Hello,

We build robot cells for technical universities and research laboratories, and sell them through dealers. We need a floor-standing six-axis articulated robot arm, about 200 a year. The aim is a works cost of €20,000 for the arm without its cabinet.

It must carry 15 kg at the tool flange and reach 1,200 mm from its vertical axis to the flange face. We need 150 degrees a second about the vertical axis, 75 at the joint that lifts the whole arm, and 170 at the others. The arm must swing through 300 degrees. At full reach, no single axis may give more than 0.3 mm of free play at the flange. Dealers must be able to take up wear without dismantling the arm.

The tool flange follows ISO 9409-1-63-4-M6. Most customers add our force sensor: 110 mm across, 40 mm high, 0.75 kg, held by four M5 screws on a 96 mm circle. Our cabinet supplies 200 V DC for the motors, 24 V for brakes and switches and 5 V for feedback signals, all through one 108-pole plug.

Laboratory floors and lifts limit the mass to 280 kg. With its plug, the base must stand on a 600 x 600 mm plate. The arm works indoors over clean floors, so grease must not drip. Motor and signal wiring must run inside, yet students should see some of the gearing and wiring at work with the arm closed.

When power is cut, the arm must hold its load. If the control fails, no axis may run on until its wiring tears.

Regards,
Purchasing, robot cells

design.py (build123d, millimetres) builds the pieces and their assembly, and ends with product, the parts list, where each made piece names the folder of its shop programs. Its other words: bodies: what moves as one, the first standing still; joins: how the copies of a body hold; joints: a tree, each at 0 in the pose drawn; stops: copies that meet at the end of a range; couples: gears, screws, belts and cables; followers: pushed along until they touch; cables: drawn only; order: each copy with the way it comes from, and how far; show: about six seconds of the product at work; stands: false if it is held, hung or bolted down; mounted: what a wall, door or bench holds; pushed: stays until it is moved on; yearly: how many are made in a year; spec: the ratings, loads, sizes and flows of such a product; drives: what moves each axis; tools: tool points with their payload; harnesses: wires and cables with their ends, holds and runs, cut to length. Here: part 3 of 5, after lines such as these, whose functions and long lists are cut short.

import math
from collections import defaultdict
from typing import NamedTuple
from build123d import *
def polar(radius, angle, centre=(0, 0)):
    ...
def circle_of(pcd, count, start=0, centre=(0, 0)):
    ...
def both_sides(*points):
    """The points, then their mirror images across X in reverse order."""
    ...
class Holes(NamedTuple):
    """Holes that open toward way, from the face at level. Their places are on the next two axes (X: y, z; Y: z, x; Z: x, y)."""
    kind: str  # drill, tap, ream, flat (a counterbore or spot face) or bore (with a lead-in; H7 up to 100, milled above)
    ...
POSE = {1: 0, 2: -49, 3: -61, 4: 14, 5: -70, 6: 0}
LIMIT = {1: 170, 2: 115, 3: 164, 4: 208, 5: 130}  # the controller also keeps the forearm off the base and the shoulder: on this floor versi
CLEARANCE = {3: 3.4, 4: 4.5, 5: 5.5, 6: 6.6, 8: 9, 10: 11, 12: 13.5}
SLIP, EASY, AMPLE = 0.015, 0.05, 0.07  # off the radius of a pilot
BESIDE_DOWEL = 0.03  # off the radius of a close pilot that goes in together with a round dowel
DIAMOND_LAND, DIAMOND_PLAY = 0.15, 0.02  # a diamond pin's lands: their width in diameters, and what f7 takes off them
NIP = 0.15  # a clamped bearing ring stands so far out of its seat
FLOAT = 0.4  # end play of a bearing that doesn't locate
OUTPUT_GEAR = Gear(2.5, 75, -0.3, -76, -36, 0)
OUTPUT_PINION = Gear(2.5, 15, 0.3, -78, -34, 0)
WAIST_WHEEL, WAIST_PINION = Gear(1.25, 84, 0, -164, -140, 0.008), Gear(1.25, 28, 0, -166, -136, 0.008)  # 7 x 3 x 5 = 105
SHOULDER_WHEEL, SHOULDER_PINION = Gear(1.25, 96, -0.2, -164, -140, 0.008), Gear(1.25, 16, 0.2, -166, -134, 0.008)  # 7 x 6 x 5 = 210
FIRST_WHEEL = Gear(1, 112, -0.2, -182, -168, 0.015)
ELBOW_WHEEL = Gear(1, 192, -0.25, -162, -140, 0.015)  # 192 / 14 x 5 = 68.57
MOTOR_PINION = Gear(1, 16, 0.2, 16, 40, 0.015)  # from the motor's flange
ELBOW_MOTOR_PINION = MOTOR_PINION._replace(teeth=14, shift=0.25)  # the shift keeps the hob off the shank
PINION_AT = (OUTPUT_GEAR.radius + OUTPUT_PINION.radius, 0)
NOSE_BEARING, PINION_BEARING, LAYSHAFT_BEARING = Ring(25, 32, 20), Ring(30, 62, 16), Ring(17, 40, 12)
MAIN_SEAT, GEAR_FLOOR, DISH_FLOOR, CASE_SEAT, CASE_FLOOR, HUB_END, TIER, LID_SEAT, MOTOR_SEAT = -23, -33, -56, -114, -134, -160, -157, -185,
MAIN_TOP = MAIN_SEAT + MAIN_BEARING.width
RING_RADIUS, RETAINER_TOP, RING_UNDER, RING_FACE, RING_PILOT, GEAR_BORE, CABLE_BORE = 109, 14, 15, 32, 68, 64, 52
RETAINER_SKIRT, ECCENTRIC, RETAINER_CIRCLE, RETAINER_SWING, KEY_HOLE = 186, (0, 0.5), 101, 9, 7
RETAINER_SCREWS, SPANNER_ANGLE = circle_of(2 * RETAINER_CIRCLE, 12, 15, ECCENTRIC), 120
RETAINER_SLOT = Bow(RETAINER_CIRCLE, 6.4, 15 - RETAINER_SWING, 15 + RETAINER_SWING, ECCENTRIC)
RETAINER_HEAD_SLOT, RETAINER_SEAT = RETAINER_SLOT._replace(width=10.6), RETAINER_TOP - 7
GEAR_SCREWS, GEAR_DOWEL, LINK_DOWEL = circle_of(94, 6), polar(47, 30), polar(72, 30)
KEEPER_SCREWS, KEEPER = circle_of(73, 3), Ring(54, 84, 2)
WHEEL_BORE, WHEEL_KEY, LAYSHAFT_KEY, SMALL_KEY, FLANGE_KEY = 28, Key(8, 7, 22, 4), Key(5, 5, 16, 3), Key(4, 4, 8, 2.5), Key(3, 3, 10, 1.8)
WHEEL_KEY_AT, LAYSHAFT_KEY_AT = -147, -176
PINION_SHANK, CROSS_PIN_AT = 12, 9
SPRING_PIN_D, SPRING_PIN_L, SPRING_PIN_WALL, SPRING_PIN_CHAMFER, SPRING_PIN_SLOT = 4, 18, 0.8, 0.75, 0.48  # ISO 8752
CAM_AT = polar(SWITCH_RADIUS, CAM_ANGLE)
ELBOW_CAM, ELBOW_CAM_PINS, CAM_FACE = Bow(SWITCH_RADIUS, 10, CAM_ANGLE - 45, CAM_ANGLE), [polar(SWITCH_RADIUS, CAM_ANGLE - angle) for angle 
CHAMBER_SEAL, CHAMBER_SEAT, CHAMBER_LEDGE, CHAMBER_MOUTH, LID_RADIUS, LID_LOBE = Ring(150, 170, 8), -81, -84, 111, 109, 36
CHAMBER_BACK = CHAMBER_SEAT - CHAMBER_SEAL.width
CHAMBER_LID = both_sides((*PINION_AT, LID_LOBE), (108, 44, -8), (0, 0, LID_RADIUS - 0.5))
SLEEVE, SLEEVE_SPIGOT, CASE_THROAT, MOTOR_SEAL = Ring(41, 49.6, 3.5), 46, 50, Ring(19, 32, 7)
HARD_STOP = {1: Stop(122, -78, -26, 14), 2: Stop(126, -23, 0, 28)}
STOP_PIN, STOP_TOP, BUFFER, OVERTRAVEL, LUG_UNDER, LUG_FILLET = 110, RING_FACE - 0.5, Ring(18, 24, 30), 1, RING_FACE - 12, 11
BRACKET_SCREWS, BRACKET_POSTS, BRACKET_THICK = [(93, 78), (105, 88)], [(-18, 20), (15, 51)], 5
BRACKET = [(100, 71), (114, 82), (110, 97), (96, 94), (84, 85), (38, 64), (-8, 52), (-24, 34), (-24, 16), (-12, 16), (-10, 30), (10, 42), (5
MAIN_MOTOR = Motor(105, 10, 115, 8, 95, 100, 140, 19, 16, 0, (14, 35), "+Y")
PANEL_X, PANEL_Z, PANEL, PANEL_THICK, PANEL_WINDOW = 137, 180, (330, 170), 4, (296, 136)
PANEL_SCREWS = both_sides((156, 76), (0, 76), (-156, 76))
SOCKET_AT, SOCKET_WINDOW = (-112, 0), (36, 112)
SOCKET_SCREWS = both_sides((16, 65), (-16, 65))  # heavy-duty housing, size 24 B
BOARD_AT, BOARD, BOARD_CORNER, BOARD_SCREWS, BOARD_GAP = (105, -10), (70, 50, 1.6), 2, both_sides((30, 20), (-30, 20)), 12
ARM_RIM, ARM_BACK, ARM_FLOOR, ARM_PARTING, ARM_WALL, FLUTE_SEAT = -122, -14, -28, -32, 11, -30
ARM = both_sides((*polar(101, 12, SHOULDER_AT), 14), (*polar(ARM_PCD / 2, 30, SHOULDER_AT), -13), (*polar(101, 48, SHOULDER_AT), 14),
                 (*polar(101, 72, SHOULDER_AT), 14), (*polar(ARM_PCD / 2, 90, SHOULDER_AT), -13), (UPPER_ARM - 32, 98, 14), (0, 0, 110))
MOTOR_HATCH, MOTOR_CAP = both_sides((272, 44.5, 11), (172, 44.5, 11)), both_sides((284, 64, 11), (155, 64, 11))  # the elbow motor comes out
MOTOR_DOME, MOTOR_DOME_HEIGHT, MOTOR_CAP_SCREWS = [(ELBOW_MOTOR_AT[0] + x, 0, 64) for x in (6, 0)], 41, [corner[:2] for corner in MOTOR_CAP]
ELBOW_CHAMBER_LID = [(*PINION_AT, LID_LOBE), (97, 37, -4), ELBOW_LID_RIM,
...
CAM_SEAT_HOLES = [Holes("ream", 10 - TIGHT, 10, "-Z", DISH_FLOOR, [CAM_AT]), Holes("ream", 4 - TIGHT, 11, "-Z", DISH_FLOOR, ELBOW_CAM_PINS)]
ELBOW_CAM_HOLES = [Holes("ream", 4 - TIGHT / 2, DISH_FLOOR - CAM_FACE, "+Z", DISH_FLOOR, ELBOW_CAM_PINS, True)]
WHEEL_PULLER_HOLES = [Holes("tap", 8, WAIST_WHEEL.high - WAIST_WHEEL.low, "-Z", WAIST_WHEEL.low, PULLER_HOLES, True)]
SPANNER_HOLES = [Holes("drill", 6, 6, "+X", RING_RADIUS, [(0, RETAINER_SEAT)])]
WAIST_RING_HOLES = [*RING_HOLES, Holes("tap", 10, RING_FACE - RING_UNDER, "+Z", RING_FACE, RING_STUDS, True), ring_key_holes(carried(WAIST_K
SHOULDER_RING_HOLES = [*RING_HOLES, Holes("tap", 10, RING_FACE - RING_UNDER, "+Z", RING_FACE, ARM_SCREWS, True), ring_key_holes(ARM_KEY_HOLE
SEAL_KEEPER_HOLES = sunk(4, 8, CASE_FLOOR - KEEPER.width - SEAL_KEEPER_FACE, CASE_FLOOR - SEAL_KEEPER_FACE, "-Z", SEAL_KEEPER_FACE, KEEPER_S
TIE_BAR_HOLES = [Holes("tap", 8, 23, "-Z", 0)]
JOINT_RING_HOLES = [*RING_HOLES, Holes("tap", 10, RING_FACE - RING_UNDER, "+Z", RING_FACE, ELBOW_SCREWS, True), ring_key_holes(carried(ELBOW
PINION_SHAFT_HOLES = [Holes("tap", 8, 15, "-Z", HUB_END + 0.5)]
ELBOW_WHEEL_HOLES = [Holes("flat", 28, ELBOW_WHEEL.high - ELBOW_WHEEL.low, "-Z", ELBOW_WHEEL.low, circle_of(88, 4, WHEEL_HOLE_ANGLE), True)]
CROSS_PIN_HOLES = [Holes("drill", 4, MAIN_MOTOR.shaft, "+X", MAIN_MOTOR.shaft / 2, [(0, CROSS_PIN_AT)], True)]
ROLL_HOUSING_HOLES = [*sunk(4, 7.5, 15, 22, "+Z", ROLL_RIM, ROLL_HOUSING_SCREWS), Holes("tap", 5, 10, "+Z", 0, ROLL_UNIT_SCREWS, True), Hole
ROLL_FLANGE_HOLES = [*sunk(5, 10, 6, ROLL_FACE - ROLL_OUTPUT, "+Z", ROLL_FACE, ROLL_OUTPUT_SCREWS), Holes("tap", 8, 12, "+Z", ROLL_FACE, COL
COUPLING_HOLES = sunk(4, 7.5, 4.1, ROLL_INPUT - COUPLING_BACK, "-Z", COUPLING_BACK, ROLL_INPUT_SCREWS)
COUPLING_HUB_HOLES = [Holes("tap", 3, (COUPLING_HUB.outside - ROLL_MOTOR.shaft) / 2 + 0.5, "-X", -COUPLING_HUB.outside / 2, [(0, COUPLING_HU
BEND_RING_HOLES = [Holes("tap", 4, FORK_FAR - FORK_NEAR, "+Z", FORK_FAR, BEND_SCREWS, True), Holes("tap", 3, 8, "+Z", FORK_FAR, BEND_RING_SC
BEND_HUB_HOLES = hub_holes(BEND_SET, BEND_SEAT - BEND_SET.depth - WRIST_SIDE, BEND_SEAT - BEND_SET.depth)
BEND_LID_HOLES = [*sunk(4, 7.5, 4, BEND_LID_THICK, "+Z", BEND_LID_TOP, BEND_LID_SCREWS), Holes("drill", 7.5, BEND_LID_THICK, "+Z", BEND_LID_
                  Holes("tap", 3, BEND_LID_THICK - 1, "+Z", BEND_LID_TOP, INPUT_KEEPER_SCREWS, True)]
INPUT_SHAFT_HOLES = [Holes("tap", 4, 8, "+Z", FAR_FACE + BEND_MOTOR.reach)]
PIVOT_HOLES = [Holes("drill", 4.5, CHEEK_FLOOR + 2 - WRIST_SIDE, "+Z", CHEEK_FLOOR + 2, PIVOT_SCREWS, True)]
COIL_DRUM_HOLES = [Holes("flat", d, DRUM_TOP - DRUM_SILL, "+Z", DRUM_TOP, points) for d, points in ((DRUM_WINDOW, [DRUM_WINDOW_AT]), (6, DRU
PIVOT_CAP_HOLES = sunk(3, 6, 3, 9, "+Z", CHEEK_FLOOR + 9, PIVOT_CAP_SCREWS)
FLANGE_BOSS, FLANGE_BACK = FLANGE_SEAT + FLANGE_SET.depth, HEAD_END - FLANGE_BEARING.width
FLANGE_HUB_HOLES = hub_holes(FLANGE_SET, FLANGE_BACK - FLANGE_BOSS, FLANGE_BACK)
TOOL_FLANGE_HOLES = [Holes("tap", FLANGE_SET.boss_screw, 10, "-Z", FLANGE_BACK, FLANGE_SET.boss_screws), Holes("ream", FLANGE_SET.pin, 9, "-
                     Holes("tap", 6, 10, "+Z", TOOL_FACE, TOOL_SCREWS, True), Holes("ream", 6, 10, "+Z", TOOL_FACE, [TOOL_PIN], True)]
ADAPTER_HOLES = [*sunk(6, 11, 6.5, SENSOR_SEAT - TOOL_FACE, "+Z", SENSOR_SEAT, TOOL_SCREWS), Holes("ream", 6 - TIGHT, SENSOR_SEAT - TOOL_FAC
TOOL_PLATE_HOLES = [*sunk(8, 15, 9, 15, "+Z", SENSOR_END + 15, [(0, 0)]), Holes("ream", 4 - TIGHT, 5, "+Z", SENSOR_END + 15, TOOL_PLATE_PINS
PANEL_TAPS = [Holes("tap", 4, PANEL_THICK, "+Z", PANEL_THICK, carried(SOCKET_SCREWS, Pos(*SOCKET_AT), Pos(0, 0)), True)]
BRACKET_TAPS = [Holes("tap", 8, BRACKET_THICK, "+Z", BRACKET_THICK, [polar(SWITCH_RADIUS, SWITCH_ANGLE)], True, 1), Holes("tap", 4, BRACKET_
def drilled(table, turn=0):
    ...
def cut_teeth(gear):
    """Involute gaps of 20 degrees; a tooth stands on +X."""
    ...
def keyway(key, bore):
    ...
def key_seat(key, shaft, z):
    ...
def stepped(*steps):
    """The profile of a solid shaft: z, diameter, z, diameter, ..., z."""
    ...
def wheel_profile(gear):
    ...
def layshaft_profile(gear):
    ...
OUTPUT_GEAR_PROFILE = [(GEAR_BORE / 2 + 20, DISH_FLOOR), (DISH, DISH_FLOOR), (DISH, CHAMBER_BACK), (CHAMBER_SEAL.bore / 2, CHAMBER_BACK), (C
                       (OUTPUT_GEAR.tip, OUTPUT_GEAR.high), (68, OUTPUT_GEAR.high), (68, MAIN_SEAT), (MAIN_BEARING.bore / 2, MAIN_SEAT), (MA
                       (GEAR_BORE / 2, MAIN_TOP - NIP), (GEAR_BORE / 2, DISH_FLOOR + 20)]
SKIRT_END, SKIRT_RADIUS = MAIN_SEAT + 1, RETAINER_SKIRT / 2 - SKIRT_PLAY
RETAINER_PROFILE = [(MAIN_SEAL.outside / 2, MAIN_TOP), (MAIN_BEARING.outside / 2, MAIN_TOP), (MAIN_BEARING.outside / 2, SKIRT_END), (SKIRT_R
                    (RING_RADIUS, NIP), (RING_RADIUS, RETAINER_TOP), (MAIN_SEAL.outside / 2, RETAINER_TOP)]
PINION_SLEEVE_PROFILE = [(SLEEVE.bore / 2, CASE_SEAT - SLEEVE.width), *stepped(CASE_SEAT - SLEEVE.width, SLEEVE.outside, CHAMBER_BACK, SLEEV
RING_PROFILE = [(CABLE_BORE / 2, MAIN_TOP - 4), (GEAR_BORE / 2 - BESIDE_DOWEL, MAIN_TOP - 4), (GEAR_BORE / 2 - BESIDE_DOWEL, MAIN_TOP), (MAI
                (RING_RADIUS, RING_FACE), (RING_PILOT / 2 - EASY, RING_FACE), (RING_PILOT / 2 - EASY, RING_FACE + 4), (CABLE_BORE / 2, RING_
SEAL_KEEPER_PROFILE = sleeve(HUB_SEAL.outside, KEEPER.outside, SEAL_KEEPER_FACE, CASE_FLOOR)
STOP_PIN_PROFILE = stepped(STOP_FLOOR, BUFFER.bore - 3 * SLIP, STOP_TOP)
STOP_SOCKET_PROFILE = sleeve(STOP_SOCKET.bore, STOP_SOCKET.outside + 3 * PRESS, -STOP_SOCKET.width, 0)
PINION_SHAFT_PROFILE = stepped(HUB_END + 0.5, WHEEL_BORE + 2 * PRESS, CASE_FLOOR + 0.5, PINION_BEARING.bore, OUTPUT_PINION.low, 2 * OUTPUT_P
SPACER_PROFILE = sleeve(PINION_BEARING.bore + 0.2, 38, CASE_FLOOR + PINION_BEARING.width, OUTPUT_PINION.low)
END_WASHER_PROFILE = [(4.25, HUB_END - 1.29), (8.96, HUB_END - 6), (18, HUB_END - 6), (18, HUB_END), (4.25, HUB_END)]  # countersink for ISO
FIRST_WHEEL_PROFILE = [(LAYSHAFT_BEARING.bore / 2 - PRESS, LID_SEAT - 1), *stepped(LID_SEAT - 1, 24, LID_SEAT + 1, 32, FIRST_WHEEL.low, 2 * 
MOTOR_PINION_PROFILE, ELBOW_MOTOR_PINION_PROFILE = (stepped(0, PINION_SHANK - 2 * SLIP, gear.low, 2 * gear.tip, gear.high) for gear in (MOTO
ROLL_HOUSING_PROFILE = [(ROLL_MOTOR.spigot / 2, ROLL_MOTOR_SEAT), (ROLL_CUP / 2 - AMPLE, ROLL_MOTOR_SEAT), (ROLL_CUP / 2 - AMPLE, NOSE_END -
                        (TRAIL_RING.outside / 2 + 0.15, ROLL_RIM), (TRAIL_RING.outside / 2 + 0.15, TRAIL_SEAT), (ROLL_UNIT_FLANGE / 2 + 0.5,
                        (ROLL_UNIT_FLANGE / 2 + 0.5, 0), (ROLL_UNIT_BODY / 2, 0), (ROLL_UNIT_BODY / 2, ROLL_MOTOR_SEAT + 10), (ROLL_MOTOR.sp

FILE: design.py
ROLL_FLANGE_PROFILE = [(GUIDE_TUBE.outside / 2 + AMPLE, ROLL_OUTPUT + 2), (24, ROLL_OUTPUT + 2), (24, ROLL_OUTPUT), (ROLL_UNIT_OUTPUT / 2, ROLL_OUTPUT), (ROLL_UNIT_OUTPUT / 2, ROLL_OUTPUT - 2), (59, ROLL_OUTPUT - 2), (59, 17), (72, 17), (72, 13),
                       (COLLAR, 13), (COLLAR, 19), (ROLL_PILOT / 2 - AMPLE, 19), (ROLL_PILOT / 2 - AMPLE, ROLL_FACE), (GUIDE_TUBE.outside / 2 + AMPLE, ROLL_FACE)]
COUPLING_PROFILE = [(COUPLING_BORE / 2, DISC_BACK), (30, DISC_BACK), (30, ROLL_INPUT + 3), (ROLL_UNIT_INPUT / 2, ROLL_INPUT + 3), (ROLL_UNIT_INPUT / 2, ROLL_INPUT), (COUPLING_BORE / 2, ROLL_INPUT)]
COUPLING_HUB_PROFILE = sleeve(COUPLING_HUB.bore, COUPLING_HUB.outside, COUPLING_HUB_FACE - COUPLING_HUB.width, DISC_BACK + COUPLING_DISC.width)
TRAIL_TOP, DOG_FOOT, DOG_TOP = TRAIL_SEAT + TRAIL_RING.width, CHANNEL_FLOOR + 0.5, GROOVE_ROOF - 0.5
BEND_RING_PROFILE = [(30.5, FORK_NEAR), (48, FORK_NEAR), (48, FORK_FAR), (BEND_BORE / 2 - SLIP, FORK_FAR), (BEND_BORE / 2 - SLIP, FORK_FAR + 4), (BEND_BEARING.outside / 2, FORK_FAR + 4), (BEND_BEARING.outside / 2, TRUNNION_SEAT - FLOAT), (30.5, TRUNNION_SEAT - FLOAT)]
BEND_BOSS, PILOT_SEAT, BEND_LID_SEAT = BEND_SEAT - BEND_SET.depth, 51, BEND_SEAT + BEND_SET.width
BEND_HUB_PROFILE = [*stepped(WRIST_SIDE - 3, HUB_PILOT - 2 * SLIP, WRIST_SIDE, BEND_BEARING.bore, TRUNNION_SEAT + BEND_BEARING.width, 54, BEND_BOSS, BEND_SET.bore, PILOT_SEAT + PILOT_BEARING.width)[:-1],
                    (PILOT_BEARING.outside / 2, PILOT_SEAT + PILOT_BEARING.width), (PILOT_BEARING.outside / 2, PILOT_SEAT - WAVE_WASHER.width), (0, PILOT_SEAT - WAVE_WASHER.width)]
BEND_LID_PROFILE = [(INPUT_KEEPER.bore / 2, BEND_LID_SEAT + 1), (32.5, BEND_LID_SEAT + 1), (32.5, BEND_LID_SEAT), (BEND_SET.outside / 2, BEND_LID_SEAT),
                    (BEND_SET.outside / 2, BEND_LID_SEAT - 2), (44, BEND_LID_SEAT - 2), (44, BEND_LID_TOP),
                    (INPUT_BEARING.outside / 2, BEND_LID_TOP), (INPUT_BEARING.outside / 2, INPUT_SEAT), (INPUT_KEEPER.bore / 2, INPUT_SEAT)]
INPUT_SHAFT_PROFILE = stepped(PILOT_SEAT, PILOT_BEARING.bore, PILOT_SEAT + PILOT_BEARING.width, 10, BEND_SEAT - 11, 15, BEND_SEAT - 8, BEND_SET.shaft, FAR_FACE + BEND_MOTOR.reach)
PIVOT_PROFILE = [(PIVOT_BORE / 2, WRIST_SIDE - 2), *stepped(WRIST_SIDE - 2, TRUNNION_PILOT - 2 * SLIP, WRIST_SIDE + PIVOT_GAP, PIVOT_BEARING.bore, CHEEK_FLOOR, 44, CHEEK_FLOOR + 2)[1:-1], (PIVOT_BORE / 2 + 2, CHEEK_FLOOR + 2), (PIVOT_BORE / 2, CHEEK_FLOOR - 2)]
PIVOT_SPACER_PROFILE = sleeve(PIVOT_BEARING.bore + 0.2, 44, WRIST_SIDE, TRUNNION_SEAT)  # the near bearing locates the wrist both ways
COIL_DRUM_PROFILE = [(DRUM_STEM / 2, WRIST_SIDE - 4), (PIVOT_BORE / 2 + EASY, WRIST_SIDE - 4), (PIVOT_BORE / 2 + EASY, CHEEK_FLOOR - 2 + 2 * EASY),
                     *stepped(CHEEK_FLOOR + 2, PIVOT_BORE + 4, DRUM_FOOT, COIL_DRUM.outside, COIL_LEVEL + COIL_DRUM.width / 2, DRUM_BRIM, DRUM_TOP)[1:-1],
                     (COIL_DRUM.bore / 2, DRUM_TOP), (COIL_DRUM.bore / 2, DRUM_SILL), (11, DRUM_SILL), (8.5, DRUM_SILL - 4), (DRUM_STEM / 2, CHEEK_FLOOR)]
PIVOT_CAP_PROFILE = [(20, CHEEK_FLOOR + 7), (24, CHEEK_FLOOR + 7), (24, CHEEK_FLOOR), (26.5, CHEEK_FLOOR), (28, CHEEK_FLOOR + PIVOT_GAP), (35, CHEEK_FLOOR + PIVOT_GAP), (35, CHEEK_FLOOR + 9), (20, CHEEK_FLOOR + 9)]
HEAD_PROFILE = [(27.5, FLANGE_SEAT), (FLANGE_SET.outside / 2, FLANGE_SEAT), (FLANGE_SET.outside / 2, WRIST_FRONT), (53, WRIST_FRONT), (HEAD_RADIUS, 52), (HEAD_RADIUS, 80), (50, HEAD_END - NIP),
                (FLANGE_BEARING.outside / 2, HEAD_END - NIP), (FLANGE_BEARING.outside / 2, FLANGE_BACK), (27.5, FLANGE_BACK)]
HEAD_RING_PROFILE = sleeve(FLANGE_SEAL.outside, 100, HEAD_END, HEAD_END + FLANGE_SEAL.width)
FLANGE_HUB_PROFILE = stepped(FLANGE_BOSS - 3, FLANGE_SET.bore, FLANGE_BOSS, FLANGE_SET.boss, FLANGE_BACK - 6, 47, FLANGE_BACK, FLANGE_PILOT - 2 * SLIP, FLANGE_BACK + 3)
TOOL_FLANGE_PROFILE = [(0, FLANGE_BACK + 4), (FLANGE_PILOT / 2, FLANGE_BACK + 4), (FLANGE_PILOT / 2, FLANGE_BACK + NIP), *stepped(FLANGE_BACK + NIP, FLANGE_BEARING.bore, HEAD_END, FLANGE_SEAL.bore, TOOL_FACE - 10, TOOL_FLANGE, TOOL_FACE)[1:-1],
                       (TOOL_RECESS / 2, TOOL_FACE), (TOOL_RECESS / 2, TOOL_FACE - 6), (0, TOOL_FACE - 6)]
ADAPTER_PROFILE = stepped(TOOL_FACE - 4, TOOL_RECESS - 2 * BESIDE_DOWEL, TOOL_FACE, SENSOR, SENSOR_SEAT)
TOOL_PLATE_PROFILE = stepped(SENSOR_END, 26, SENSOR_END + 10, 58, SENSOR_END + 15)


def make_output_gear():
    with BuildPart() as gear:
        spun(OUTPUT_GEAR_PROFILE)
        drilled(OUTPUT_GEAR_HOLES + CAM_SEAT_HOLES)
        cut_teeth(OUTPUT_GEAR)
    return gear.part


def make_pinion_shaft():
    with BuildPart() as shaft:
        spun(PINION_SHAFT_PROFILE)
        key_seat(WHEEL_KEY, WHEEL_BORE, WHEEL_KEY_AT)
        drilled(PINION_SHAFT_HOLES)
        cut_teeth(OUTPUT_PINION)
    return shaft.part


def make_wheel(gear, holes):
    with BuildPart() as wheel:
        spun(wheel_profile(gear))
        keyway(WHEEL_KEY, WHEEL_BORE)
        drilled(holes)
        cut_teeth(gear)
    return wheel.part


def make_layshaft(gear):
    with BuildPart() as shaft:
        spun(layshaft_profile(gear))
        key_seat(LAYSHAFT_KEY, LAYSHAFT_BEARING.bore, LAYSHAFT_KEY_AT)
        cut_teeth(gear)
    return shaft.part


def make_first_wheel():
    with BuildPart() as wheel:
        spun(FIRST_WHEEL_PROFILE)
        keyway(LAYSHAFT_KEY, LAYSHAFT_BEARING.bore)
        cut_teeth(FIRST_WHEEL)
    return wheel.part


def make_shanked_pinion(profile, gear):
    with BuildPart() as pinion:
        spun(profile)
        drilled(CROSS_PIN_HOLES)
        cut_teeth(gear)
    return pinion.part


def make_motor_pinion():
    return make_shanked_pinion(MOTOR_PINION_PROFILE, MOTOR_PINION)


def make_elbow_motor_pinion():
    return make_shanked_pinion(ELBOW_MOTOR_PINION_PROFILE, ELBOW_MOTOR_PINION)


def make_roll_coupling():
    with BuildPart() as coupling:
        spun(COUPLING_PROFILE)
        for side in (1, -1):
            block((-40, 40), (side * TENON / 2, side * 40), (DISC_BACK, COUPLING_BACK), Mode.SUBTRACT)
        drilled(COUPLING_HOLES)
    return coupling.part


def make_coupling_hub():
    with BuildPart() as hub:
        spun(COUPLING_HUB_PROFILE)
        for side in (1, -1):
            block((side * TENON / 2, side * 40), (-40, 40), (COUPLING_HUB_FACE, COUPLING_BACK), Mode.SUBTRACT)
        keyway(SMALL_KEY, ROLL_MOTOR.shaft)
        drilled(COUPLING_HUB_HOLES)
    return hub.part


def make_coupling_disc():
    with BuildPart() as disc:
        spun(sleeve(COUPLING_DISC.bore, COUPLING_DISC.outside, 0, COUPLING_DISC.width), 0)
        for slot in DISC_SLOTS:
            prism(oblong(*slot), 0, COUPLING_DISC.width, mode=Mode.SUBTRACT)
    return disc.part


def make_roll_stop_ring():
    with BuildPart() as ring:
        spun(sleeve(TRAIL_RING.bore, TRAIL_RING.outside, TRAIL_SEAT, TRAIL_TOP), 0)
        bowed(DOG, DOG_FOOT, DOG_TOP)
    return ring.part


def make_elbow_cam():
    with BuildPart() as cam:
        bowed(ELBOW_CAM, CAM_FACE, DISH_FLOOR)
        drilled(ELBOW_CAM_HOLES)
    return cam.part


def make_bend_input_shaft():
    with BuildPart() as shaft:
        spun(INPUT_SHAFT_PROFILE)
        for z in BEND_KEYS_AT:
            key_seat(SMALL_KEY, BEND_SET.shaft, z)
        drilled(INPUT_SHAFT_HOLES)
    return shaft.part


def make_guide_tube():
    with BuildPart() as tube:
        spun(sleeve(GUIDE_TUBE.bore, GUIDE_TUBE.outside, 0, GUIDE_TUBE.width), 0)
    return tube.part


def make_flatted(profile, holes):
    """A turned piece of the wrist, with flats that pass between the cheeks."""
    with BuildPart() as piece:
        spun(profile)
        block((-70, 70), (-WRIST_SIDE, WRIST_SIDE), (0, TOOL_FACE), Mode.INTERSECT)
        drilled(holes)
    return piece.part


def make_wrist_head():
    return make_flatted(HEAD_PROFILE, HEAD_HOLES)


def make_head_ring():
    return make_flatted(HEAD_RING_PROFILE, HEAD_RING_HOLES)


def make_pinion_spacer():
    with BuildPart() as spacer:
        spun(SPACER_PROFILE)
    return spacer.part


def make_waist_wheel():
    return make_wheel(WAIST_WHEEL, WHEEL_PULLER_HOLES)


def make_shoulder_wheel():
    return make_wheel(SHOULDER_WHEEL, WHEEL_PULLER_HOLES)


def make_elbow_wheel():
    return make_wheel(ELBOW_WHEEL, ELBOW_WHEEL_HOLES)


def make_waist_layshaft():
    return make_layshaft(WAIST_PINION)


def make_shoulder_layshaft():
    return make_layshaft(SHOULDER_PINION)


def make_end_washer():
    with BuildPart() as washer:
        spun(END_WASHER_PROFILE)
    return washer.part


def make_bearing_retainer():
    with BuildPart() as retainer:
        spun(RETAINER_PROFILE)
        with BuildSketch(Plane((*ECCENTRIC, SKIRT_END))):
            Circle(RING_RADIUS)
            Circle(SKIRT_RADIUS, mode=Mode.SUBTRACT)
        extrude(amount=NIP - SKIRT_END, mode=Mode.SUBTRACT)
        for turn in range(0, 360, 360 // len(RETAINER_SCREWS)):
            for slot, floor in ((RETAINER_SLOT, NIP), (RETAINER_HEAD_SLOT, RETAINER_SEAT)):
                bowed(slot._replace(first=slot.first + turn, last=slot.last + turn), floor, RETAINER_TOP, Mode.SUBTRACT)
        drilled(SPANNER_HOLES, SPANNER_ANGLE)
    return retainer.part


def stopped_ring_profile(axis):
    """The joint ring with the flange from which its lugs are milled."""
    rim, tip = RING_PROFILE.index((RING_RADIUS, RING_FACE)), HARD_STOP[axis].tip + 1.5
    return [*RING_PROFILE[:rim], (RING_RADIUS, LUG_UNDER), (tip, LUG_UNDER), (tip, RING_FACE), *RING_PROFILE[rim + 1:]]


def lugged_outline(axis):
    half, tip = HARD_STOP[axis].lug / 2, HARD_STOP[axis].tip
    root = math.sqrt((RING_RADIUS + LUG_FILLET + 0.01) ** 2 - (half + LUG_FILLET) ** 2)
    lug = both_sides((root, -half - LUG_FILLET, -LUG_FILLET), (tip - 2, 2 - half, 2))
    return [(*polar(x, angle, polar(y, angle + 90)), r) for angle in RING_LUG_ANGLES[axis] for x, y, r in [*lug, (0, 0, RING_RADIUS)]]


def make_stopped_ring(axis, holes):
    with BuildPart() as ring:
        spun(stopped_ring_profile(axis))
        prism(lugged_outline(axis), MAIN_SEAT, 2 * RING_FACE, mode=Mode.INTERSECT)
        drilled(holes)
    return ring.part


def make_waist_ring():
    return make_stopped_ring(1, WAIST_RING_HOLES)


def make_shoulder_ring():
    return make_stopped_ring(2, SHOULDER_RING_HOLES)


def make_stop_pin():
    with BuildPart() as pin:
        spun(STOP_PIN_PROFILE)
    return pin.part


def make_stop_socket():
    with BuildPart() as socket:
        spun(STOP_SOCKET_PROFILE)
    return socket.part


def make_elbow_chamber_lid():
    with BuildPart() as lid:
        prism(ELBOW_CHAMBER_LID, CHAMBER_BACK, CHAMBER_SEAT)
        drilled(ELBOW_CHAMBER_LID_HOLES)
    return lid.part


def make_seal_keeper():
    with BuildPart() as keeper:
        spun(SEAL_KEEPER_PROFILE)
        drilled(SEAL_KEEPER_HOLES)
    return keeper.part


def make_chamber_lid():
    with BuildPart() as lid:
        prism(CHAMBER_LID, CHAMBER_BACK, CHAMBER_SEAT)
        drilled(CHAMBER_LID_HOLES)
    return lid.part


def make_pinion_sleeve():
    with BuildPart() as tube:
        spun(PINION_SLEEVE_PROFILE)
    return tube.part


def make_tie_bar():
    with BuildPart() as bar:
        boss(TIE_BAR / 2, 0, TIE_BAR_LENGTH)
        drilled(TIE_BAR_HOLES)
    return bar.part


def make_joint_ring():
    with BuildPart() as ring:
        spun(RING_PROFILE)
        drilled(JOINT_RING_HOLES)
    return ring.part


def make_roll_housing():
    with BuildPart() as housing:
        spun(ROLL_HOUSING_PROFILE)
        bowed(ROLL_CHANNEL, CHANNEL_FLOOR, ROLL_RIM, Mode.SUBTRACT)
        drilled(ROLL_HOUSING_HOLES)
    return housing.part


def make_roll_flange():
    with BuildPart() as flange:
        spun(ROLL_FLANGE_PROFILE)
        bowed(ROLL_GROOVE, ROLL_RIM, GROOVE_ROOF, Mode.SUBTRACT)
        drilled(ROLL_FLANGE_HOLES)
    return flange.part


def make_bend_bearing_ring():
    with BuildPart() as ring:
        spun(BEND_RING_PROFILE)
        drilled(BEND_RING_HOLES)
    return ring.part


def make_bend_hub():
    with BuildPart() as hub:
        spun(BEND_HUB_PROFILE)
        drilled(BEND_HUB_HOLES)
    return hub.part


def make_bend_reducer_lid():
    with BuildPart() as lid:
        spun(BEND_LID_PROFILE)
        drilled(BEND_LID_HOLES)
    return lid.part


def make_wrist_pivot():
    with BuildPart() as pivot:
        spun(PIVOT_PROFILE)
        drilled(PIVOT_HOLES)
    return pivot.part


def make_cable_drum():
    with BuildPart() as drum:
        spun(COIL_DRUM_PROFILE)
        drilled(COIL_DRUM_HOLES)
    return drum.part


def make_pivot_cap():
    with BuildPart() as cap:
        spun(PIVOT_CAP_PROFILE)
        drilled(PIVOT_CAP_HOLES)
    return cap.part


def make_flange_hub():
    with BuildPart() as hub:
        spun(FLANGE_HUB_PROFILE)
        drilled(FLANGE_HUB_HOLES)
    return hub.part


def make_tool_flange():
    with BuildPart() as flange:
        spun(TOOL_FLANGE_PROFILE)
        drilled(TOOL_FLANGE_HOLES)
    return flange.part


def make_sensor_adapter():
    with BuildPart() as adapter:
        spun(ADAPTER_PROFILE)
        drilled(ADAPTER_HOLES)
    return adapter.part


def make_tool_plate():
    with BuildPart() as plate:
        spun(TOOL_PLATE_PROFILE)
        drilled(TOOL_PLATE_HOLES)
    return plate.part


def make_pivot_spacer():
    with BuildPart() as spacer:
        spun(PIVOT_SPACER_PROFILE)
    return spacer.part


# ---- Sheet pieces and covers
def make_connector_panel():
    with BuildPart() as panel:
        prism(oblong(*PANEL, 10), 0, PANEL_THICK)
        prism(oblong(*SOCKET_WINDOW, 2, SOCKET_AT), 0, PANEL_THICK, mode=Mode.SUBTRACT)
        drilled([Holes("drill", 5.5, PANEL_THICK, "-Z", 0, PANEL_SCREWS), Holes("drill", 3.4, PANEL_THICK, "-Z", 0, BOARD_POSTS), *PANEL_TAPS])
    return panel.part


def make_switch_bracket():
    with BuildPart() as bracket:
        extrude(polygon(Plane.XY, *BRACKET), BRACKET_THICK)
        fillet(bracket.edges().filter_by(Axis.Z), 2)
        drilled([Holes("drill", 5.5, BRACKET_THICK, "-Z", 0, BRACKET_SCREWS), *BRACKET_TAPS])
    return bracket.part


def make_bearing_keeper():
    with BuildPart() as keeper:
        spun(sleeve(KEEPER.bore, KEEPER.outside, 0, KEEPER.width), 0)
        drilled([Holes("drill", 4.5, KEEPER.width, "-Z", 0, KEEPER_SCREWS)])
    return keeper.part


def make_input_keeper():
    with BuildPart() as keeper:
        spun(sleeve(INPUT_KEEPER.bore, INPUT_KEEPER.outside, 0, INPUT_KEEPER.width), 0)
        drilled([Holes("drill", CLEARANCE[3], INPUT_KEEPER.width, "-Z", 0, INPUT_KEEPER_SCREWS)])
    return keeper.part


def make_elbow_lid():
    with BuildPart() as lid:
        prism(ELBOW, 0, ELBOW_LID_THICK, -1.5)
        drilled([Holes("drill", 4.5, ELBOW_LID_THICK, "-Z", 0, ELBOW_LID_SCREWS)])
    return lid.part


def make_roll_cam():
    """A strip along the collar, bent up in front of the switch."""
    t, tip = ROLL_CAM_THICK, ROLL_CAM_TIP
    with BuildPart() as cam:
        with BuildSketch(Plane.XZ) as side:
            Polygon((tip, 0), (ROLL_CAM_END, 0), (ROLL_CAM_END, t), (tip + t, t), (tip + t, ROLL_CAM_HEIGHT), (tip, ROLL_CAM_HEIGHT), align=None)
            fillet(side.vertices().sort_by_distance((tip + t, t))[0], t)
            fillet(side.vertices().sort_by_distance((tip, 0))[0], 2 * t)
        extrude(amount=ROLL_CAM_WIDTH / 2, both=True)
        drilled([Holes("drill", 4.5, t, "-Z", 0, ROLL_CAM_SCREWS)])
    return cam.part


def dome(circles, height, edge, wall=0):
    with BuildPart() as shape:
        drafted(circles, 0, height - wall, -wall, COVER_DRAFT)
        fillet(edges_at(shape, height - wall), edge - wall)
    return shape.part


def make_cover(rim, circles, height, edge, screws):
    """A formed cover on its rim; the side covers are clear, so that gears and wiring stay in view"""
    with BuildPart() as cover:
        prism(rim, 0, COVER)
        add(dome(circles, height, edge))
        add(dome(circles, height, edge, COVER), mode=Mode.SUBTRACT)
        drilled([Holes("drill", 4.5, COVER, "+Z", COVER, screws)])
    return cover.part


def make_motor_cap():
    return make_cover(MOTOR_CAP, MOTOR_DOME, MOTOR_DOME_HEIGHT, COVER_EDGE, MOTOR_CAP_SCREWS)

def make_upper_arm_cover():
    return make_cover(ARM_COVER, ARM_DOME, ARM_DOME_HEIGHT, COVER_EDGE, ARM_COVER_SCREWS)


def make_cover_gasket():
    with BuildPart() as gasket:
        prism(ARM, 0, GASKET, -1)
        prism(ARM, 0, GASKET, -ARM_WALL, Mode.SUBTRACT)
        drilled([Holes("drill", 4.5, GASKET, "+Z", GASKET, ARM_COVER_SCREWS)])
    return gasket.part


def make_forearm_cover():
    return make_cover(FOREARM_COVER, FOREARM_DOME, FOREARM_DOME_HEIGHT, COVER_EDGE, FOREARM_COVER_SCREWS)


def make_belt_cover():
    return make_cover(BELT_COVER, BELT_DOME, BELT_DOME_HEIGHT, BELT_COVER_EDGE, BELT_COVER_SCREWS)


def make_switch_board():
    with BuildPart() as board:
        prism(oblong(*BOARD[:2], BOARD_CORNER), 0, BOARD[2])
        drilled([Holes("drill", 3.2, BOARD[2], "-Z", 0, BOARD_SCREWS)])
    return board.part


# ---- Bought parts
CAP_HEAD = {3: 5.5, 4: 7, 5: 8.5, 6: 10, 8: 13, 10: 16, 12: 18}  # ISO 4762
KEY_SIZE = {3: 2.5, 4: 3, 5: 4, 6: 5, 8: 6, 10: 8, 12: 10}


def hexagon(flats, z0, z1, mode=Mode.ADD):
    extrude(polygon(Plane.XY.offset(z0), *circle_of(flats / math.cos(math.pi / 6), 6)), z1 - z0, mode=mode)


def make_cap_screw(d, length):
    with BuildPart() as screw:
        spun(stepped(-length, d, 0, CAP_HEAD[d], d), 0)
        chamfer(edges_at(screw, d), 0.1 * d)
        hexagon(KEY_SIZE[d], 0.45 * d, d, Mode.SUBTRACT)
    return screw.part


def make_button_screw(d, length):
    with BuildPart() as screw:
        spun([(0, -length), (d / 2, -length), (d / 2, 0), (0.95 * d, 0), (0.95 * d, 0.1 * d), (0.75 * d, 0.36 * d), (0.4 * d, 0.55 * d), (0, 0.55 * d)], 0)
        hexagon(0.6 * d, 0.2 * d, d, Mode.SUBTRACT)
    return screw.part


def make_countersunk_screw(d, length):
    with BuildPart() as screw:
        spun([(0, -length), (d / 2, -length), (d / 2, -0.62 * d), (1.12 * d, 0), (0, 0)], 0)
        hexagon(5, -0.44 * d, 0, Mode.SUBTRACT)
    return screw.part


def make_pin(d, length, start=0):
    with BuildPart() as pin:
        spun(stepped(start, d, start + length), 0.08 * d)
    return pin.part


def make_diamond_pin(d, length):
    """The half that stands out is relieved to two lands"""
    with BuildPart() as pin:
        boss(d / 2, 0, length / 2)
        boss((d - DIAMOND_PLAY) / 2, length / 2, length)
        chamfer(edges_at(pin, 0) + edges_at(pin, length), 0.08 * d)
        for side in (1, -1):
            relief = both_sides((side * 0.4 * d, 0), (side * DIAMOND_LAND * d / 2, d / 2), (side * d, d / 2))
            extrude(polygon(Plane.XY.offset(length / 2), *relief), length / 2, dir=(0, 0, 1), mode=Mode.SUBTRACT)
    return pin.part


def make_spring_pin_pin():
    with BuildPart() as pin:
        with Locations((0, 0, -SPRING_PIN_L / 2)):
            Cylinder(SPRING_PIN_D / 2, SPRING_PIN_L)
            chamfer(pin.edges().filter_by(GeomType.CIRCLE), SPRING_PIN_CHAMFER, 0.5 * SPRING_PIN_WALL)
            Cylinder(SPRING_PIN_D / 2 - SPRING_PIN_WALL, SPRING_PIN_L, mode=Mode.SUBTRACT)
        with Locations((0, -SPRING_PIN_D / 2, -SPRING_PIN_L / 2)):
            Box(SPRING_PIN_SLOT, SPRING_PIN_D, SPRING_PIN_L, mode=Mode.SUBTRACT)
    return pin.part


def make_set_screw(d, length):
    with BuildPart() as screw:
        spun(stepped(-length, d, 0), 0.1 * d)
        hexagon(d / 2, -d / 2, 0, Mode.SUBTRACT)
    return screw.part


def make_cable_bush():
    with BuildPart() as bush:
        spun(stepped(-11, GUIDE_TUBE.bore - 2 * EASY, 0, 22, 1), 0.3)
        drilled([Holes("bore", 14, 12, "+Z", 1)])
    return bush.part


def make_nut(d, flats, height):
    with BuildPart() as nut:
        hexagon(flats, 0, height)
        Hole(d / 2)
    return nut.part


def make_post(d, flats, height, stud):
    with BuildPart() as post:
        hexagon(flats, 0, height)
        boss(d / 2, -stud, 0)
        boss(d / 2, height - 2 * d, height, mode=Mode.SUBTRACT)
    return post.part


def make_tie_post():
    with BuildPart() as post:
        spun(stepped(-4, 4, 0, 7, 14, 9, 16), 0.3)
        hexagon(8, 0, 3)
    return post.part


def clip_eye(clip):
    return 0, -clip.offset, clip.bore / 2 + clip.wall


def make_clip(clip):
    with BuildPart() as piece:
        block((-clip.screw, clip.screw), (-clip.offset, clip.screw), (0, clip.wall))
        boss(clip.bore / 2 + clip.wall - 0.1, -clip.screw, clip.screw, clip_eye(clip)[1:], plane=Plane.YZ)
        boss(clip.bore / 2 + 0.05, -clip.screw, clip.screw, clip_eye(clip)[1:], plane=Plane.YZ, mode=Mode.SUBTRACT)
        Hole(CLEARANCE[clip.screw] / 2)
    return piece.part


def make_key(key):
    with BuildPart() as piece:
        with BuildSketch(Plane((0, 0, 0), x_dir=(0, 0, 1), z_dir=(1, 0, 0))):
            SlotOverall(key.length, key.width)
        extrude(amount=key.height)
    return piece.part


def make_plain_ring(ring):
    with BuildPart() as piece:
        spun(sleeve(ring.bore, ring.outside, 0, ring.width), 0)
    return piece.part


def make_roll_buffer():
    with BuildPart() as cord:
        with BuildSketch(Plane.XZ):
            with Locations((TRAIL_RADIUS, CHANNEL_FLOOR + ROLL_BUFFER / 2)):
                Circle(ROLL_BUFFER / 2)
        revolve(axis=Axis.Z, revolution_arc=ROLL_BUFFER_ARC)
    return cord.part


def make_lip_seal(seal, lip=1):
    bore, outside, width = seal.bore / 2, seal.outside / 2, seal.width
    with BuildPart() as piece:
        spun([(bore, lip), (bore + 1.5 * lip, lip), (bore + 2.5 * lip, width - 2 * lip), (outside - 2 * lip, width - 2 * lip), (outside - 2 * lip, 0), (outside, 0), (outside, width), (bore + lip, width), (bore, 3 * lip)], 0)
    return piece.part


def make_race(bearing, outer, crossed=False):
    split_at = bearing.bore / 2 + (0.475 if crossed else 0.32) * (bearing.outside - bearing.bore) / 2
    ridge, middle = min(0.27 * bearing.width, 0.12 * (bearing.outside - bearing.bore)), bearing.width / 2
    track, edge = (split_at + 0.05, bearing.outside / 2) if outer else (split_at, bearing.bore / 2)
    with BuildPart() as race:
        spun([(edge, 0), (track, 0), (track, middle - ridge), (track + ridge, middle), (track, middle + ridge), (track, bearing.width), (edge, bearing.width)], 0)
    return race.part


def make_snap_ring_race():
    with BuildPart() as race:
        add(make_race(PIVOT_BEARING, True))
        spun(sleeve(SNAP_RING.bore, SNAP_RING.outside, SNAP_RING_SEAT - TRUNNION_SEAT, SNAP_RING_SEAT - TRUNNION_SEAT + SNAP_RING.width), 0)
    return race.part


def make_wave_washer(strip=0.2, squeeze=0.2):
    """Its crown stands into the bearing's outer ring, on which it presses."""
    half, rise = WAVE_WASHER.outside / 2 + 0.01, WAVE_WASHER.width + squeeze - strip
    with BuildPart() as washer:
        spun(sleeve(WAVE_WASHER.bore, WAVE_WASHER.outside, -1, 3), 0)
        with BuildSketch(Plane.XZ):
            with BuildLine():
                faces = [ThreePointArc((-half, z), (0, z + rise), (half, z)) for z in (0, strip)]
                for end in (0, 1):
                    Line(faces[0] @ end, faces[1] @ end)
            make_face()
        extrude(amount=half, both=True, mode=Mode.INTERSECT)
    return washer.part


def motor_socket(motor):
    """The middle of the motor's socket housing, and the plane of its mouth."""
    middle = Vector(motor.body / 2 + motor.socket[0] / 2 - 1, 0, -motor.thick - motor.setback - motor.socket[1] / 2)
    out, row, reach = {"+Y": ((0, 1, 0), (0, 0, 1), 12), "-Z": ((0, 0, -1), (0, 1, 0), motor.socket[1] / 2)}[motor.mouth]
    return middle, Plane(middle + Vector(out) * reach, x_dir=row, z_dir=out)


def rotor_profile(motor, gap=0):
    tail, magnets = motor.shaft if motor.bore else 0.6 * motor.shaft, (0.64 if motor.bore else 0.52) * motor.body
    return stepped(2 - motor.length - 10 * gap, tail + gap, 7 - 0.62 * motor.length - 10 * gap, magnets + 10 * gap, 10 * gap - motor.thick - 4, motor.shaft + gap, motor.reach)


def make_motor_stator(motor, tapped=False):
    middle, socket = motor_socket(motor)
    with BuildPart() as housing:
        with Locations(middle):
            Box(motor.socket[0], 24 if motor.mouth == "+Y" else motor.socket[1], motor.socket[1])
        split(bisect_by=socket, keep=Keep.BOTTOM)
        with Locations(socket):
            Box(motor.socket[1] - 3, motor.socket[0] - 3, 1.2 * motor.socket[0], mode=Mode.SUBTRACT)
        boss(0.49 * motor.body, -motor.length, -0.62 * motor.length, mode=Mode.SUBTRACT)
    with BuildPart() as stator:
        prism(oblong(motor.flange, motor.flange, 0.1 * motor.flange), -motor.thick, 0)
        boss(motor.spigot / 2, 0, 3)
        boss(motor.body / 2, -0.62 * motor.length, -motor.thick)
        add(housing.part)
        revolve(polygon(Plane.XZ, *rotor_profile(motor, 0.1)), Axis.Z, mode=Mode.SUBTRACT)
        if motor == MAIN_MOTOR:
            boss(MOTOR_SEAL.outside / 2, 3 - MOTOR_SEAL.width, 3, mode=Mode.SUBTRACT)
        drilled([Holes("drill", motor.screw if tapped else CLEARANCE[motor.screw], motor.thick, "+Z", 0, motor_screws(motor))])
    return stator.part


def make_motor_rotor(motor):
    with BuildPart() as rotor:
        spun(rotor_profile(motor), 0)
        if motor == MAIN_MOTOR:  # bored for the pinion's shank
            boss(PINION_SHANK / 2, -1, motor.reach, mode=Mode.SUBTRACT)
            drilled(CROSS_PIN_HOLES)
        elif motor == ROLL_MOTOR:
            Hole(motor.bore / 2)
            key_seat(SMALL_KEY, motor.shaft, ROLL_KEY_AT)
        elif motor == BEND_MOTOR:
            boss(7.5, 4, PULLEY_FOOT - FAR_FACE)
            key_seat(SMALL_KEY, motor.shaft, BEND_KEYS_AT[1] - FAR_FACE)
            drilled([Holes("tap", 4, 8, "+Z", motor.reach)])
        else:
            key_seat(FLANGE_KEY, motor.shaft, FLANGE_KEY_AT)
    return rotor.part


def make_motor_brake(motor):
    with BuildPart() as brake:
        spun(stepped(-0.8 * motor.length, 0.96 * motor.body, -0.62 * motor.length), 1)
        revolve(polygon(Plane.XZ, *rotor_profile(motor, 0.1)), Axis.Z, mode=Mode.SUBTRACT)
    return brake.part


def make_motor_encoder(motor):
    """Tachogenerator and encoder under one cap."""
    with BuildPart() as encoder:
        spun(stepped(-motor.length, 0.72 * motor.body, -0.89 * motor.length, 0.86 * motor.body, -0.8 * motor.length), 1)
        revolve(polygon(Plane.XZ, *rotor_profile(motor, 0.1)), Axis.Z, mode=Mode.SUBTRACT)
        if motor.bore:
            boss(motor.bore / 2, -motor.length, 0, mode=Mode.SUBTRACT)
    return encoder.part


def make_circular_spline(unit):
    with BuildPart() as ring:
        spun(sleeve(unit.pitch + 0.1, unit.outside, 0, unit.width))
        drilled([Holes("drill", CLEARANCE[unit.screw], unit.width, "-Z", 0, circle_of(unit.pcd, 12))])
    return ring.part


def make_flexspline(unit):
    r, hub, low = unit.pitch / 2 - 0.2, unit.boss / 2, -unit.depth
    with BuildPart() as cup:
        spun([(unit.bore / 2, low), (hub, low), (hub, low + 0.6), (r - 3, low + 0.6), (r, low + 3.5), (r, unit.width - 0.3), (r - 1, unit.width - 0.3), (r - 1, low + 4),
              (r - 3.5, low + 1.5), (hub, low + 1.5), (hub, low + unit.boss_thick), (unit.bore / 2, low + unit.boss_thick)], 0)
        drilled([Holes("drill", CLEARANCE[unit.boss_screw], unit.boss_thick, "-Z", low, unit.boss_screws), Holes("ream", unit.pin, unit.boss_thick, "-Z", low, unit.pins, True)])
    return cup.part


def make_wave_generator(unit, key, inward, outward, hub, set_screws=()):
    with BuildPart() as plug:
        spun(stepped(-inward, 0.38 * unit.pitch, 0, unit.pitch - 2.8, unit.width - 0.3, hub, unit.width + outward), 0)
        revolve(polygon(Plane.XZ, *sleeve(0.76 * unit.pitch, 0.87 * unit.pitch, unit.width / 2, unit.width)), Axis.Z, mode=Mode.SUBTRACT)
        Hole(unit.shaft / 2)
        keyway(key, unit.shaft)
        for angle in set_screws:
            boss(1.5, 0, hub, (0, SET_SCREW_AT), plane=Plane.YZ.rotated((0, 0, angle)), mode=Mode.SUBTRACT)
    return plug.part


def make_roll_reducer_housing():
    with BuildPart() as housing:
        spun(stepped(ROLL_INPUT + 7, ROLL_UNIT_BODY, 0, ROLL_UNIT_FLANGE, 11, ROLL_UNIT_BODY, ROLL_OUTPUT - 3))
        boss(ROLL_UNIT_OUTPUT / 2 + 0.05, 2, ROLL_OUTPUT, mode=Mode.SUBTRACT)
        Hole(22.05)
        drilled([Holes("drill", 5.5, 11, "-Z", 0, ROLL_UNIT_SCREWS)])
    return housing.part


def make_roll_reducer_output():
    with BuildPart() as output:
        spun(sleeve(44.9, ROLL_UNIT_OUTPUT, 2.1, ROLL_OUTPUT), 0.3)
        drilled([Holes("drill", 5, 7.5, "+Z", ROLL_OUTPUT, ROLL_OUTPUT_SCREWS)])
    return output.part


def make_roll_reducer_input():
    with BuildPart() as shaft:
        spun(stepped(ROLL_INPUT, ROLL_UNIT_INPUT, ROLL_INPUT + 6.9, 44, ROLL_OUTPUT + 1), 0.3)
        Hole(18)
        drilled([Holes("drill", 4, 6.6, "-Z", ROLL_INPUT, ROLL_INPUT_SCREWS)])
    return shaft.part


def pulley_radius(teeth):
    return teeth * BELT_PITCH / (2 * math.pi)


def make_pulley(teeth):
    tip, low, high = pulley_radius(teeth) - 0.57, BELT_MIDDLE - 5, BELT_MIDDLE + 5
    with BuildPart() as pulley:
        spun(stepped(PULLEY_FOOT, 17, low - 1, 2 * tip + 5, low, 2 * tip, high, 2 * tip + 5, high + 1), 0)
        with BuildSketch(Plane.XY.offset(low)):
            with PolarLocations(tip, teeth):
                SlotOverall(4.3, 3.1)
        extrude(amount=high - low, mode=Mode.SUBTRACT)
        boss(BEND_SET.shaft / 2, 0, high, mode=Mode.SUBTRACT)
        boss(9, PULLEY_SEAT, high + 1, mode=Mode.SUBTRACT)
        keyway(SMALL_KEY, BEND_SET.shaft)
    return pulley.part


def make_belt():
    wheels = [(BELT_CENTRES, 0, pulley_radius(MOTOR_TEETH)), (0, 0, pulley_radius(REDUCER_TEETH))]
    with BuildPart() as belt:
        prism(wheels, -BELT_WIDTH / 2, BELT_WIDTH / 2, 1.2)
        prism(wheels, -BELT_WIDTH / 2, BELT_WIDTH / 2, -0.57, Mode.SUBTRACT)
        (far, far_radius, _, angle), (_, near_radius, _, _) = wrap(wheels, -0.8)
        start, end = Vector(polar(near_radius, angle)), Vector(polar(far_radius, angle, far))
        teeth = [tuple(start + (end - start).normalized() * BELT_PITCH * k)[:2] for k in range(3, int(BELT_CENTRES / BELT_PITCH) - 2)]
        boss(1.5, -BELT_WIDTH / 2, BELT_WIDTH / 2, *both_sides(*teeth))
    return belt.part


def make_screw_plug(head=False):
    with BuildPart() as plug:
        spun(stepped(-14, 20, 0, 25, 4), 0.5)
        if head:
            hexagon(19, 4, 12)
        else:
            hexagon(10, -3.5, 4, Mode.SUBTRACT)
    return plug.part


def make_user_socket():
    with BuildPart() as socket:
        spun(stepped(-9, 15.6, 0, 12, 14), 0.5)
        prism(oblong(USER_FLANGE, USER_FLANGE, 3), 0, USER_FLANGE_THICK)
        boss(4.2, 7, 14, mode=Mode.SUBTRACT)
        drilled([Holes("drill", CLEARANCE[3], USER_FLANGE_THICK, "-Z", 0, circle_of(USER_SOCKET_PCD, 4, 45))])
    return socket.part


def make_bumper():
    with BuildPart() as bumper:
        boss(BUMPER[0] / 2, 0, BUMPER[1], draft=15)
        boss(2.5, -8, 0)
    return bumper.part


def make_base_socket():
    with BuildPart() as socket:
        prism(oblong(43, 140, 3), 0, 4)
        prism(oblong(40, 118, 4), 4, 27)
        prism(oblong(34, 110, 2), -12, 0)
        drilled([Holes("drill", 4.5, 4, "-Z", 0, SOCKET_SCREWS)])
    return socket.part


def make_cabinet_plug():
    with BuildPart() as plug:
        prism(oblong(44, 122, 6), 20, 86)
        fillet(edges_at(plug, 86), 5)
        prism(oblong(40, 118, 4), 20, 27, mode=Mode.SUBTRACT)
        boss(18, 86, 116, (0, 20))
    return plug.part


def make_connector_block():
    """Two rows of terminals on a foot with screw lugs."""
    length, width, height = BLOCK
    with BuildPart() as piece:
        block((-length / 2, length / 2), (-width / 2, width / 2), (0, height - 8))
        for x in (-13, 0, 13):
            block((x - 4.5, x + 4.5), (-width / 2, width / 2), (0, height if x else height - 3))
        prism(oblong(12, width + 18, 3), 0, 4)
        poles = [BLOCK_PITCH * (k - (BLOCK_POLES - 1) / 2) for k in range(BLOCK_POLES)]
        drilled([Holes("drill", 4.5, 4, "-Z", 0, BLOCK_SCREWS), Holes("drill", 2.6, 4, "+Z", height, [(x, y) for x in (-13, 13) for y in poles]),
                 *[Holes("drill", 2.4, 7, way, side * length / 2, [(y, 6) for y in poles]) for way, side in (("+X", 1), ("-X", -1))]])
    return piece.part


def make_force_sensor():
    with BuildPart() as sensor:
        spun(stepped(SENSOR_SEAT, SENSOR, SENSOR_SEAT + 17, SENSOR - 3, SENSOR_SEAT + 18, SENSOR, SENSOR_END))
        boss(9, 50, SENSOR / 2 + 9, (0, SENSOR_SEAT + 10), plane=Plane.YZ.rotated((0, 0, SENSOR_SOCKET_ANGLE)))
        drilled([*sunk(5, 10, 18, SENSOR_END - SENSOR_SEAT, "+Z", SENSOR_END, SENSOR_SCREWS), Holes("drill", 8, 12, "+Z", SENSOR_END), Holes("ream", 4, 5, "+Z", SENSOR_END, [SENSOR_PIN])])
    return sensor.part


# ---- Where each copy stands, what carries it, and when it goes in
# Cap screws are of class 12.9. Screws, studs, nuts and posts go in with thread locker, the retainers' screws oiled, plugs with thread sealant; gears, reducers and the roll's stop ring are greased.
# Gear lids, chamber lids and the ends of their sleeves are set in flange sealant.
PLACES, BODIES, JOINS, JOINTS, COUPLES, STOPS, CLIP_SCREWS = defaultdict(list), {"base": []}, [], [], [], [], {}
WORLD = Pos(0, 0, 0)
FLIP = Rot(180, 0, 0)


def spot(frame, *point):
    return [round(c, 3) for c in (frame * Pos(*point)).position]


def heading(frame, *way):
    return [round(c, 7) for c in ((frame * Pos(*way)).position - frame.position).normalized()]


def fit(name, body, *places):
    copies = [f"{name}-{len(PLACES[name]) + k + 1}" for k in range(len(places))]
    PLACES[name] += places
    BODIES.setdefault(body, []).extend(copies)
    return copies


def pressed(copies, into):
    JOINS.extend([copy, into[0], "press"] for copy in copies)
    return copies


def bonded(copies, into):
    """A slip fit filled with retaining compound."""
    JOINS.append([copies[0], into[0], "glue"])
    return copies


def put(copies, frame, way, travel):
    return {"put": copies, "from": heading(frame * mouth(way, 0, (0, 0)), 0, 0, 1), "travel": travel}


def led(copies, frame, *moves):
    return {"put": copies, "path": [[round(b - a, 3) for a, b in zip(frame.position, (frame * Pos(*move)).position)] for move in moves]}


def grouped(name, steps, frame, way, travel):
    return [{"group": name, "steps": steps}, put(["@" + name], frame, way, travel)]


def driven(name, body, frame, way, level, points=((0, 0),), travel=80):
    """Screws, studs, posts or switches that seat on one face."""
    return put(fit(name, body, *[frame * mouth(way, level, point) for point in points]), frame, way, travel)


def dowelled(name, body, frame, way, floor, points, into, travel=60):
    step = driven(name, body, frame, way, floor, points, travel)
    pressed(step["put"], into)
    return step


def located(size, body, frame, way, floor, pair, into, travel=60):
    """A round dowel, and a diamond pin whose lands stand across the line between the two."""
    dowel, diamond = (frame * mouth(way, floor, point) for point in pair)
    line = (diamond.inverse() * dowel).position
    pins = fit("Dowel " + size, body, dowel) + fit("Diamond pin " + size, body, diamond * Rot(0, 0, math.degrees(math.atan2(line.Y, line.X))))
    return put(pressed(pins, into), frame, way, travel)


def clipped(clip, body, frame, way, level, point, turn=0):
    place = frame * mouth(way, level, point) * Rot(0, 0, turn)
    steps = [driven(f"Cable clip {clip.bore:g}", body, place, "+Z", 0), driven("Screw M6x12" if clip.screw == 6 else "Button screw M4x8", body, place, "+Z", clip.wall)]
    CLIP_SCREWS[steps[0]["put"][0]] = steps[1]["put"][0]
    return steps


def user_socket(body, place):
    return [driven("User socket", body, place, "+Z", 0), driven("Screw M3x8", body, place, "+Z", USER_FLANGE_THICK, circle_of(USER_SOCKET_PCD, 4, 45))]


def hard_stop(axis, name, joint, housing, fixed, ring):
    """The buffered pin that the joint ring's lugs meet."""
    place, steps = joint * Pos(*HARD_STOP[axis].at), []
    if axis == 2:
        housing = pressed(fit("Stop socket", fixed, place), housing)
        steps.append(put(housing, joint, "+Z", 110))
    pin = bonded(fit("Stop pin", fixed, place), housing)
    buffer = dowelled("Stop buffer", fixed, place, "+Z", STOP_TOP - BUFFER.width, [(0, 0)], pin, 50)
    STOPS.extend({"joint": name, "at": side * (LIMIT[axis] + OVERTRAVEL) - POSE[axis], "between": [ring, *buffer["put"]]} for side in (-1, 1))
    return [*steps, put(pin, joint, "+Z", 120), buffer]


def bearing(name, place, fixed, turning):
    return fit(name + " outer ring", fixed, place) + fit(name + " inner ring", turning, place)


def keyed(key, shaft, body, frame, z):
    return fit(f"Key {key.width}x{key.length}", body, frame * Pos(shaft / 2 - key.seat, 0, z))


def servo(name, place, body, rotor, rotor_place=None):
    return [copy for part in ("stator", "rotor", "brake", "encoder") for copy in (fit(f"{name} motor rotor", rotor, rotor_place or place) if part == "rotor" else fit(f"{name} motor {part}", body, place))]


def hinge(name, on, moves, frame, axis=None):
    JOINTS.append({"name": name, "type": "hinge", "on": on, "moves": moves, "at": list(frame.position), "axis": heading(frame, 0, 0, 1)})
    if axis in LIMIT:
        JOINTS[-1]["range"] = [-LIMIT[axis] - POSE[axis], LIMIT[axis] - POSE[axis]]


def meshed(gear, centre, turn, other, other_centre):
    """How far the other gear is turned for its teeth to lie in this one's gaps."""
    line = math.degrees(math.atan2(other_centre[1] - centre[1], other_centre[0] - centre[0]))
    return (line + 180 + 180 / other.teeth + (line - turn) * gear.teeth / other.teeth) % (360 / other.teeth)


def geared(follower, on, frame, drive, wheel, pinion, between):
    hinge(follower, on, follower, frame)
    COUPLES.append({"follows": follower, "drive": drive, "ratio": -wheel.teeth / pinion.teeth, "between": between})


def output_stage(axis, name, joint, housing, fixed, link, ring_name):
    """Main bearing, seal, hollow gear, joint ring and pinion shaft."""
    ring, turn = joint * Rot(0, 0, RING_TURN[axis]), meshed(OUTPUT_GEAR, (0, 0), RING_TURN[axis], OUTPUT_PINION, PINION_AT)
    shaft = joint * Pos(*PINION_AT) * Rot(0, 0, turn)
    gear, pinion = fit("Output gear", link, ring), fit("Pinion shaft", name + " pinion", shaft)
    flange = fit(ring_name, link, ring)
    sense = FLIP if axis == 3 else WORLD
    hinge(name, fixed, link, joint * sense, axis)
    geared(name + " pinion", fixed, shaft * Pos(0, 0, OUTPUT_PINION.low) * sense, name, OUTPUT_GEAR, OUTPUT_PINION, pinion + gear)
    gear_steps = [{"put": gear}, dowelled("Dowel 10x24", link, ring, "+Z", MAIN_TOP - 12, [GEAR_DOWEL], gear)]
    if axis == 3:
        pins, cam = dowelled("Dowel 4x24", link, ring, "-Z", DISH_FLOOR + 11, ELBOW_CAM_PINS, gear), fit("Elbow cam", link, ring)
        pressed(pins["put"], cam)
        gear_steps += [pins, put(cam, ring, "-Z", 50)]
    else:
        gear_steps.append(dowelled("Reference pin", link, ring, "-Z", DISH_FLOOR + 10, [CAM_AT], gear))
    retainer = fit("Bearing retainer", fixed, joint)
    steps = [put(pressed(fit("Needle bearing", fixed, joint * Pos(*PINION_AT, NOSE_SEAT)), housing), joint, "-Z", 220),
             *grouped(name + " bearing", [{"put": retainer}, put(bearing("Main bearing", joint * Pos(0, 0, MAIN_SEAT), fixed, link), joint, "-Z", 60)], joint, "+Z", 60),
             driven("Screw M6x20", fixed, joint, "+Z", RETAINER_SEAT, RETAINER_SCREWS),
             put(pressed(fit("Main seal", fixed, joint * Pos(0, 0, MAIN_TOP)), retainer), joint, "+Z", 60),
             *grouped(name + " gear", gear_steps, joint, "-Z", 250),
             put(flange, joint, "+Z", 60),
             driven("Screw M12x35", link, ring, "+Z", RING_FACE - 13, GEAR_SCREWS),
             dowelled("Dowel 10x24", link, ring, "+Z", RING_FACE - 12, [LINK_DOWEL], flange),
             put(pinion, joint, "-Z", 220),
             put(fit("Pinion spacer", name + " pinion", shaft), joint, "-Z", 150)]
    return steps, shaft, turn, pinion


def chamber_lid(name, piece, joint, fixed):
    lid = fit(piece, fixed, joint)
    steps = [{"put": lid}, put(pressed(fit("Chamber seal", fixed, joint * Pos(0, 0, CHAMBER_SEAT) * FLIP), lid), joint, "-Z", 30), put(bonded(fit("Pinion sleeve", fixed, joint * Pos(*PINION_AT)), lid), joint, "-Z", 30)]
    return grouped(name + " chamber lid", steps, joint, "-Z", 180)


def pinion_bearing(name, joint, fixed, keeper=None):
    seat = joint * Pos(*PINION_AT)
    return [put(bearing("Pinion bearing", seat * Pos(0, 0, CASE_FLOOR), fixed, name + " pinion"), joint, "-Z", 80),
            put(keeper or fit("Bearing keeper", fixed, seat * Pos(0, 0, CASE_FLOOR - KEEPER.width)), joint, "-Z", 80),
            driven("Button screw M4x10", fixed, seat, "-Z", CASE_FLOOR - KEEPER.width, KEEPER_SCREWS)]


def wheel_on_pinion(name, wheel, shaft, pinion):
    """The wheel is drawn on by the thread in the shaft's end, and off by a puller in its own holes."""
    return [led(keyed(WHEEL_KEY, WHEEL_BORE, name + " pinion", shaft, WHEEL_KEY_AT), shaft, (5, 0, 0), (0, 0, -100)),
            put(pressed(wheel, pinion), shaft, "-Z", 100),
            put(fit("End washer", name + " pinion", shaft), shaft, "-Z", 80),
            driven("Countersunk screw M8x20", name + " pinion", shaft, "-Z", HUB_END - 6)]
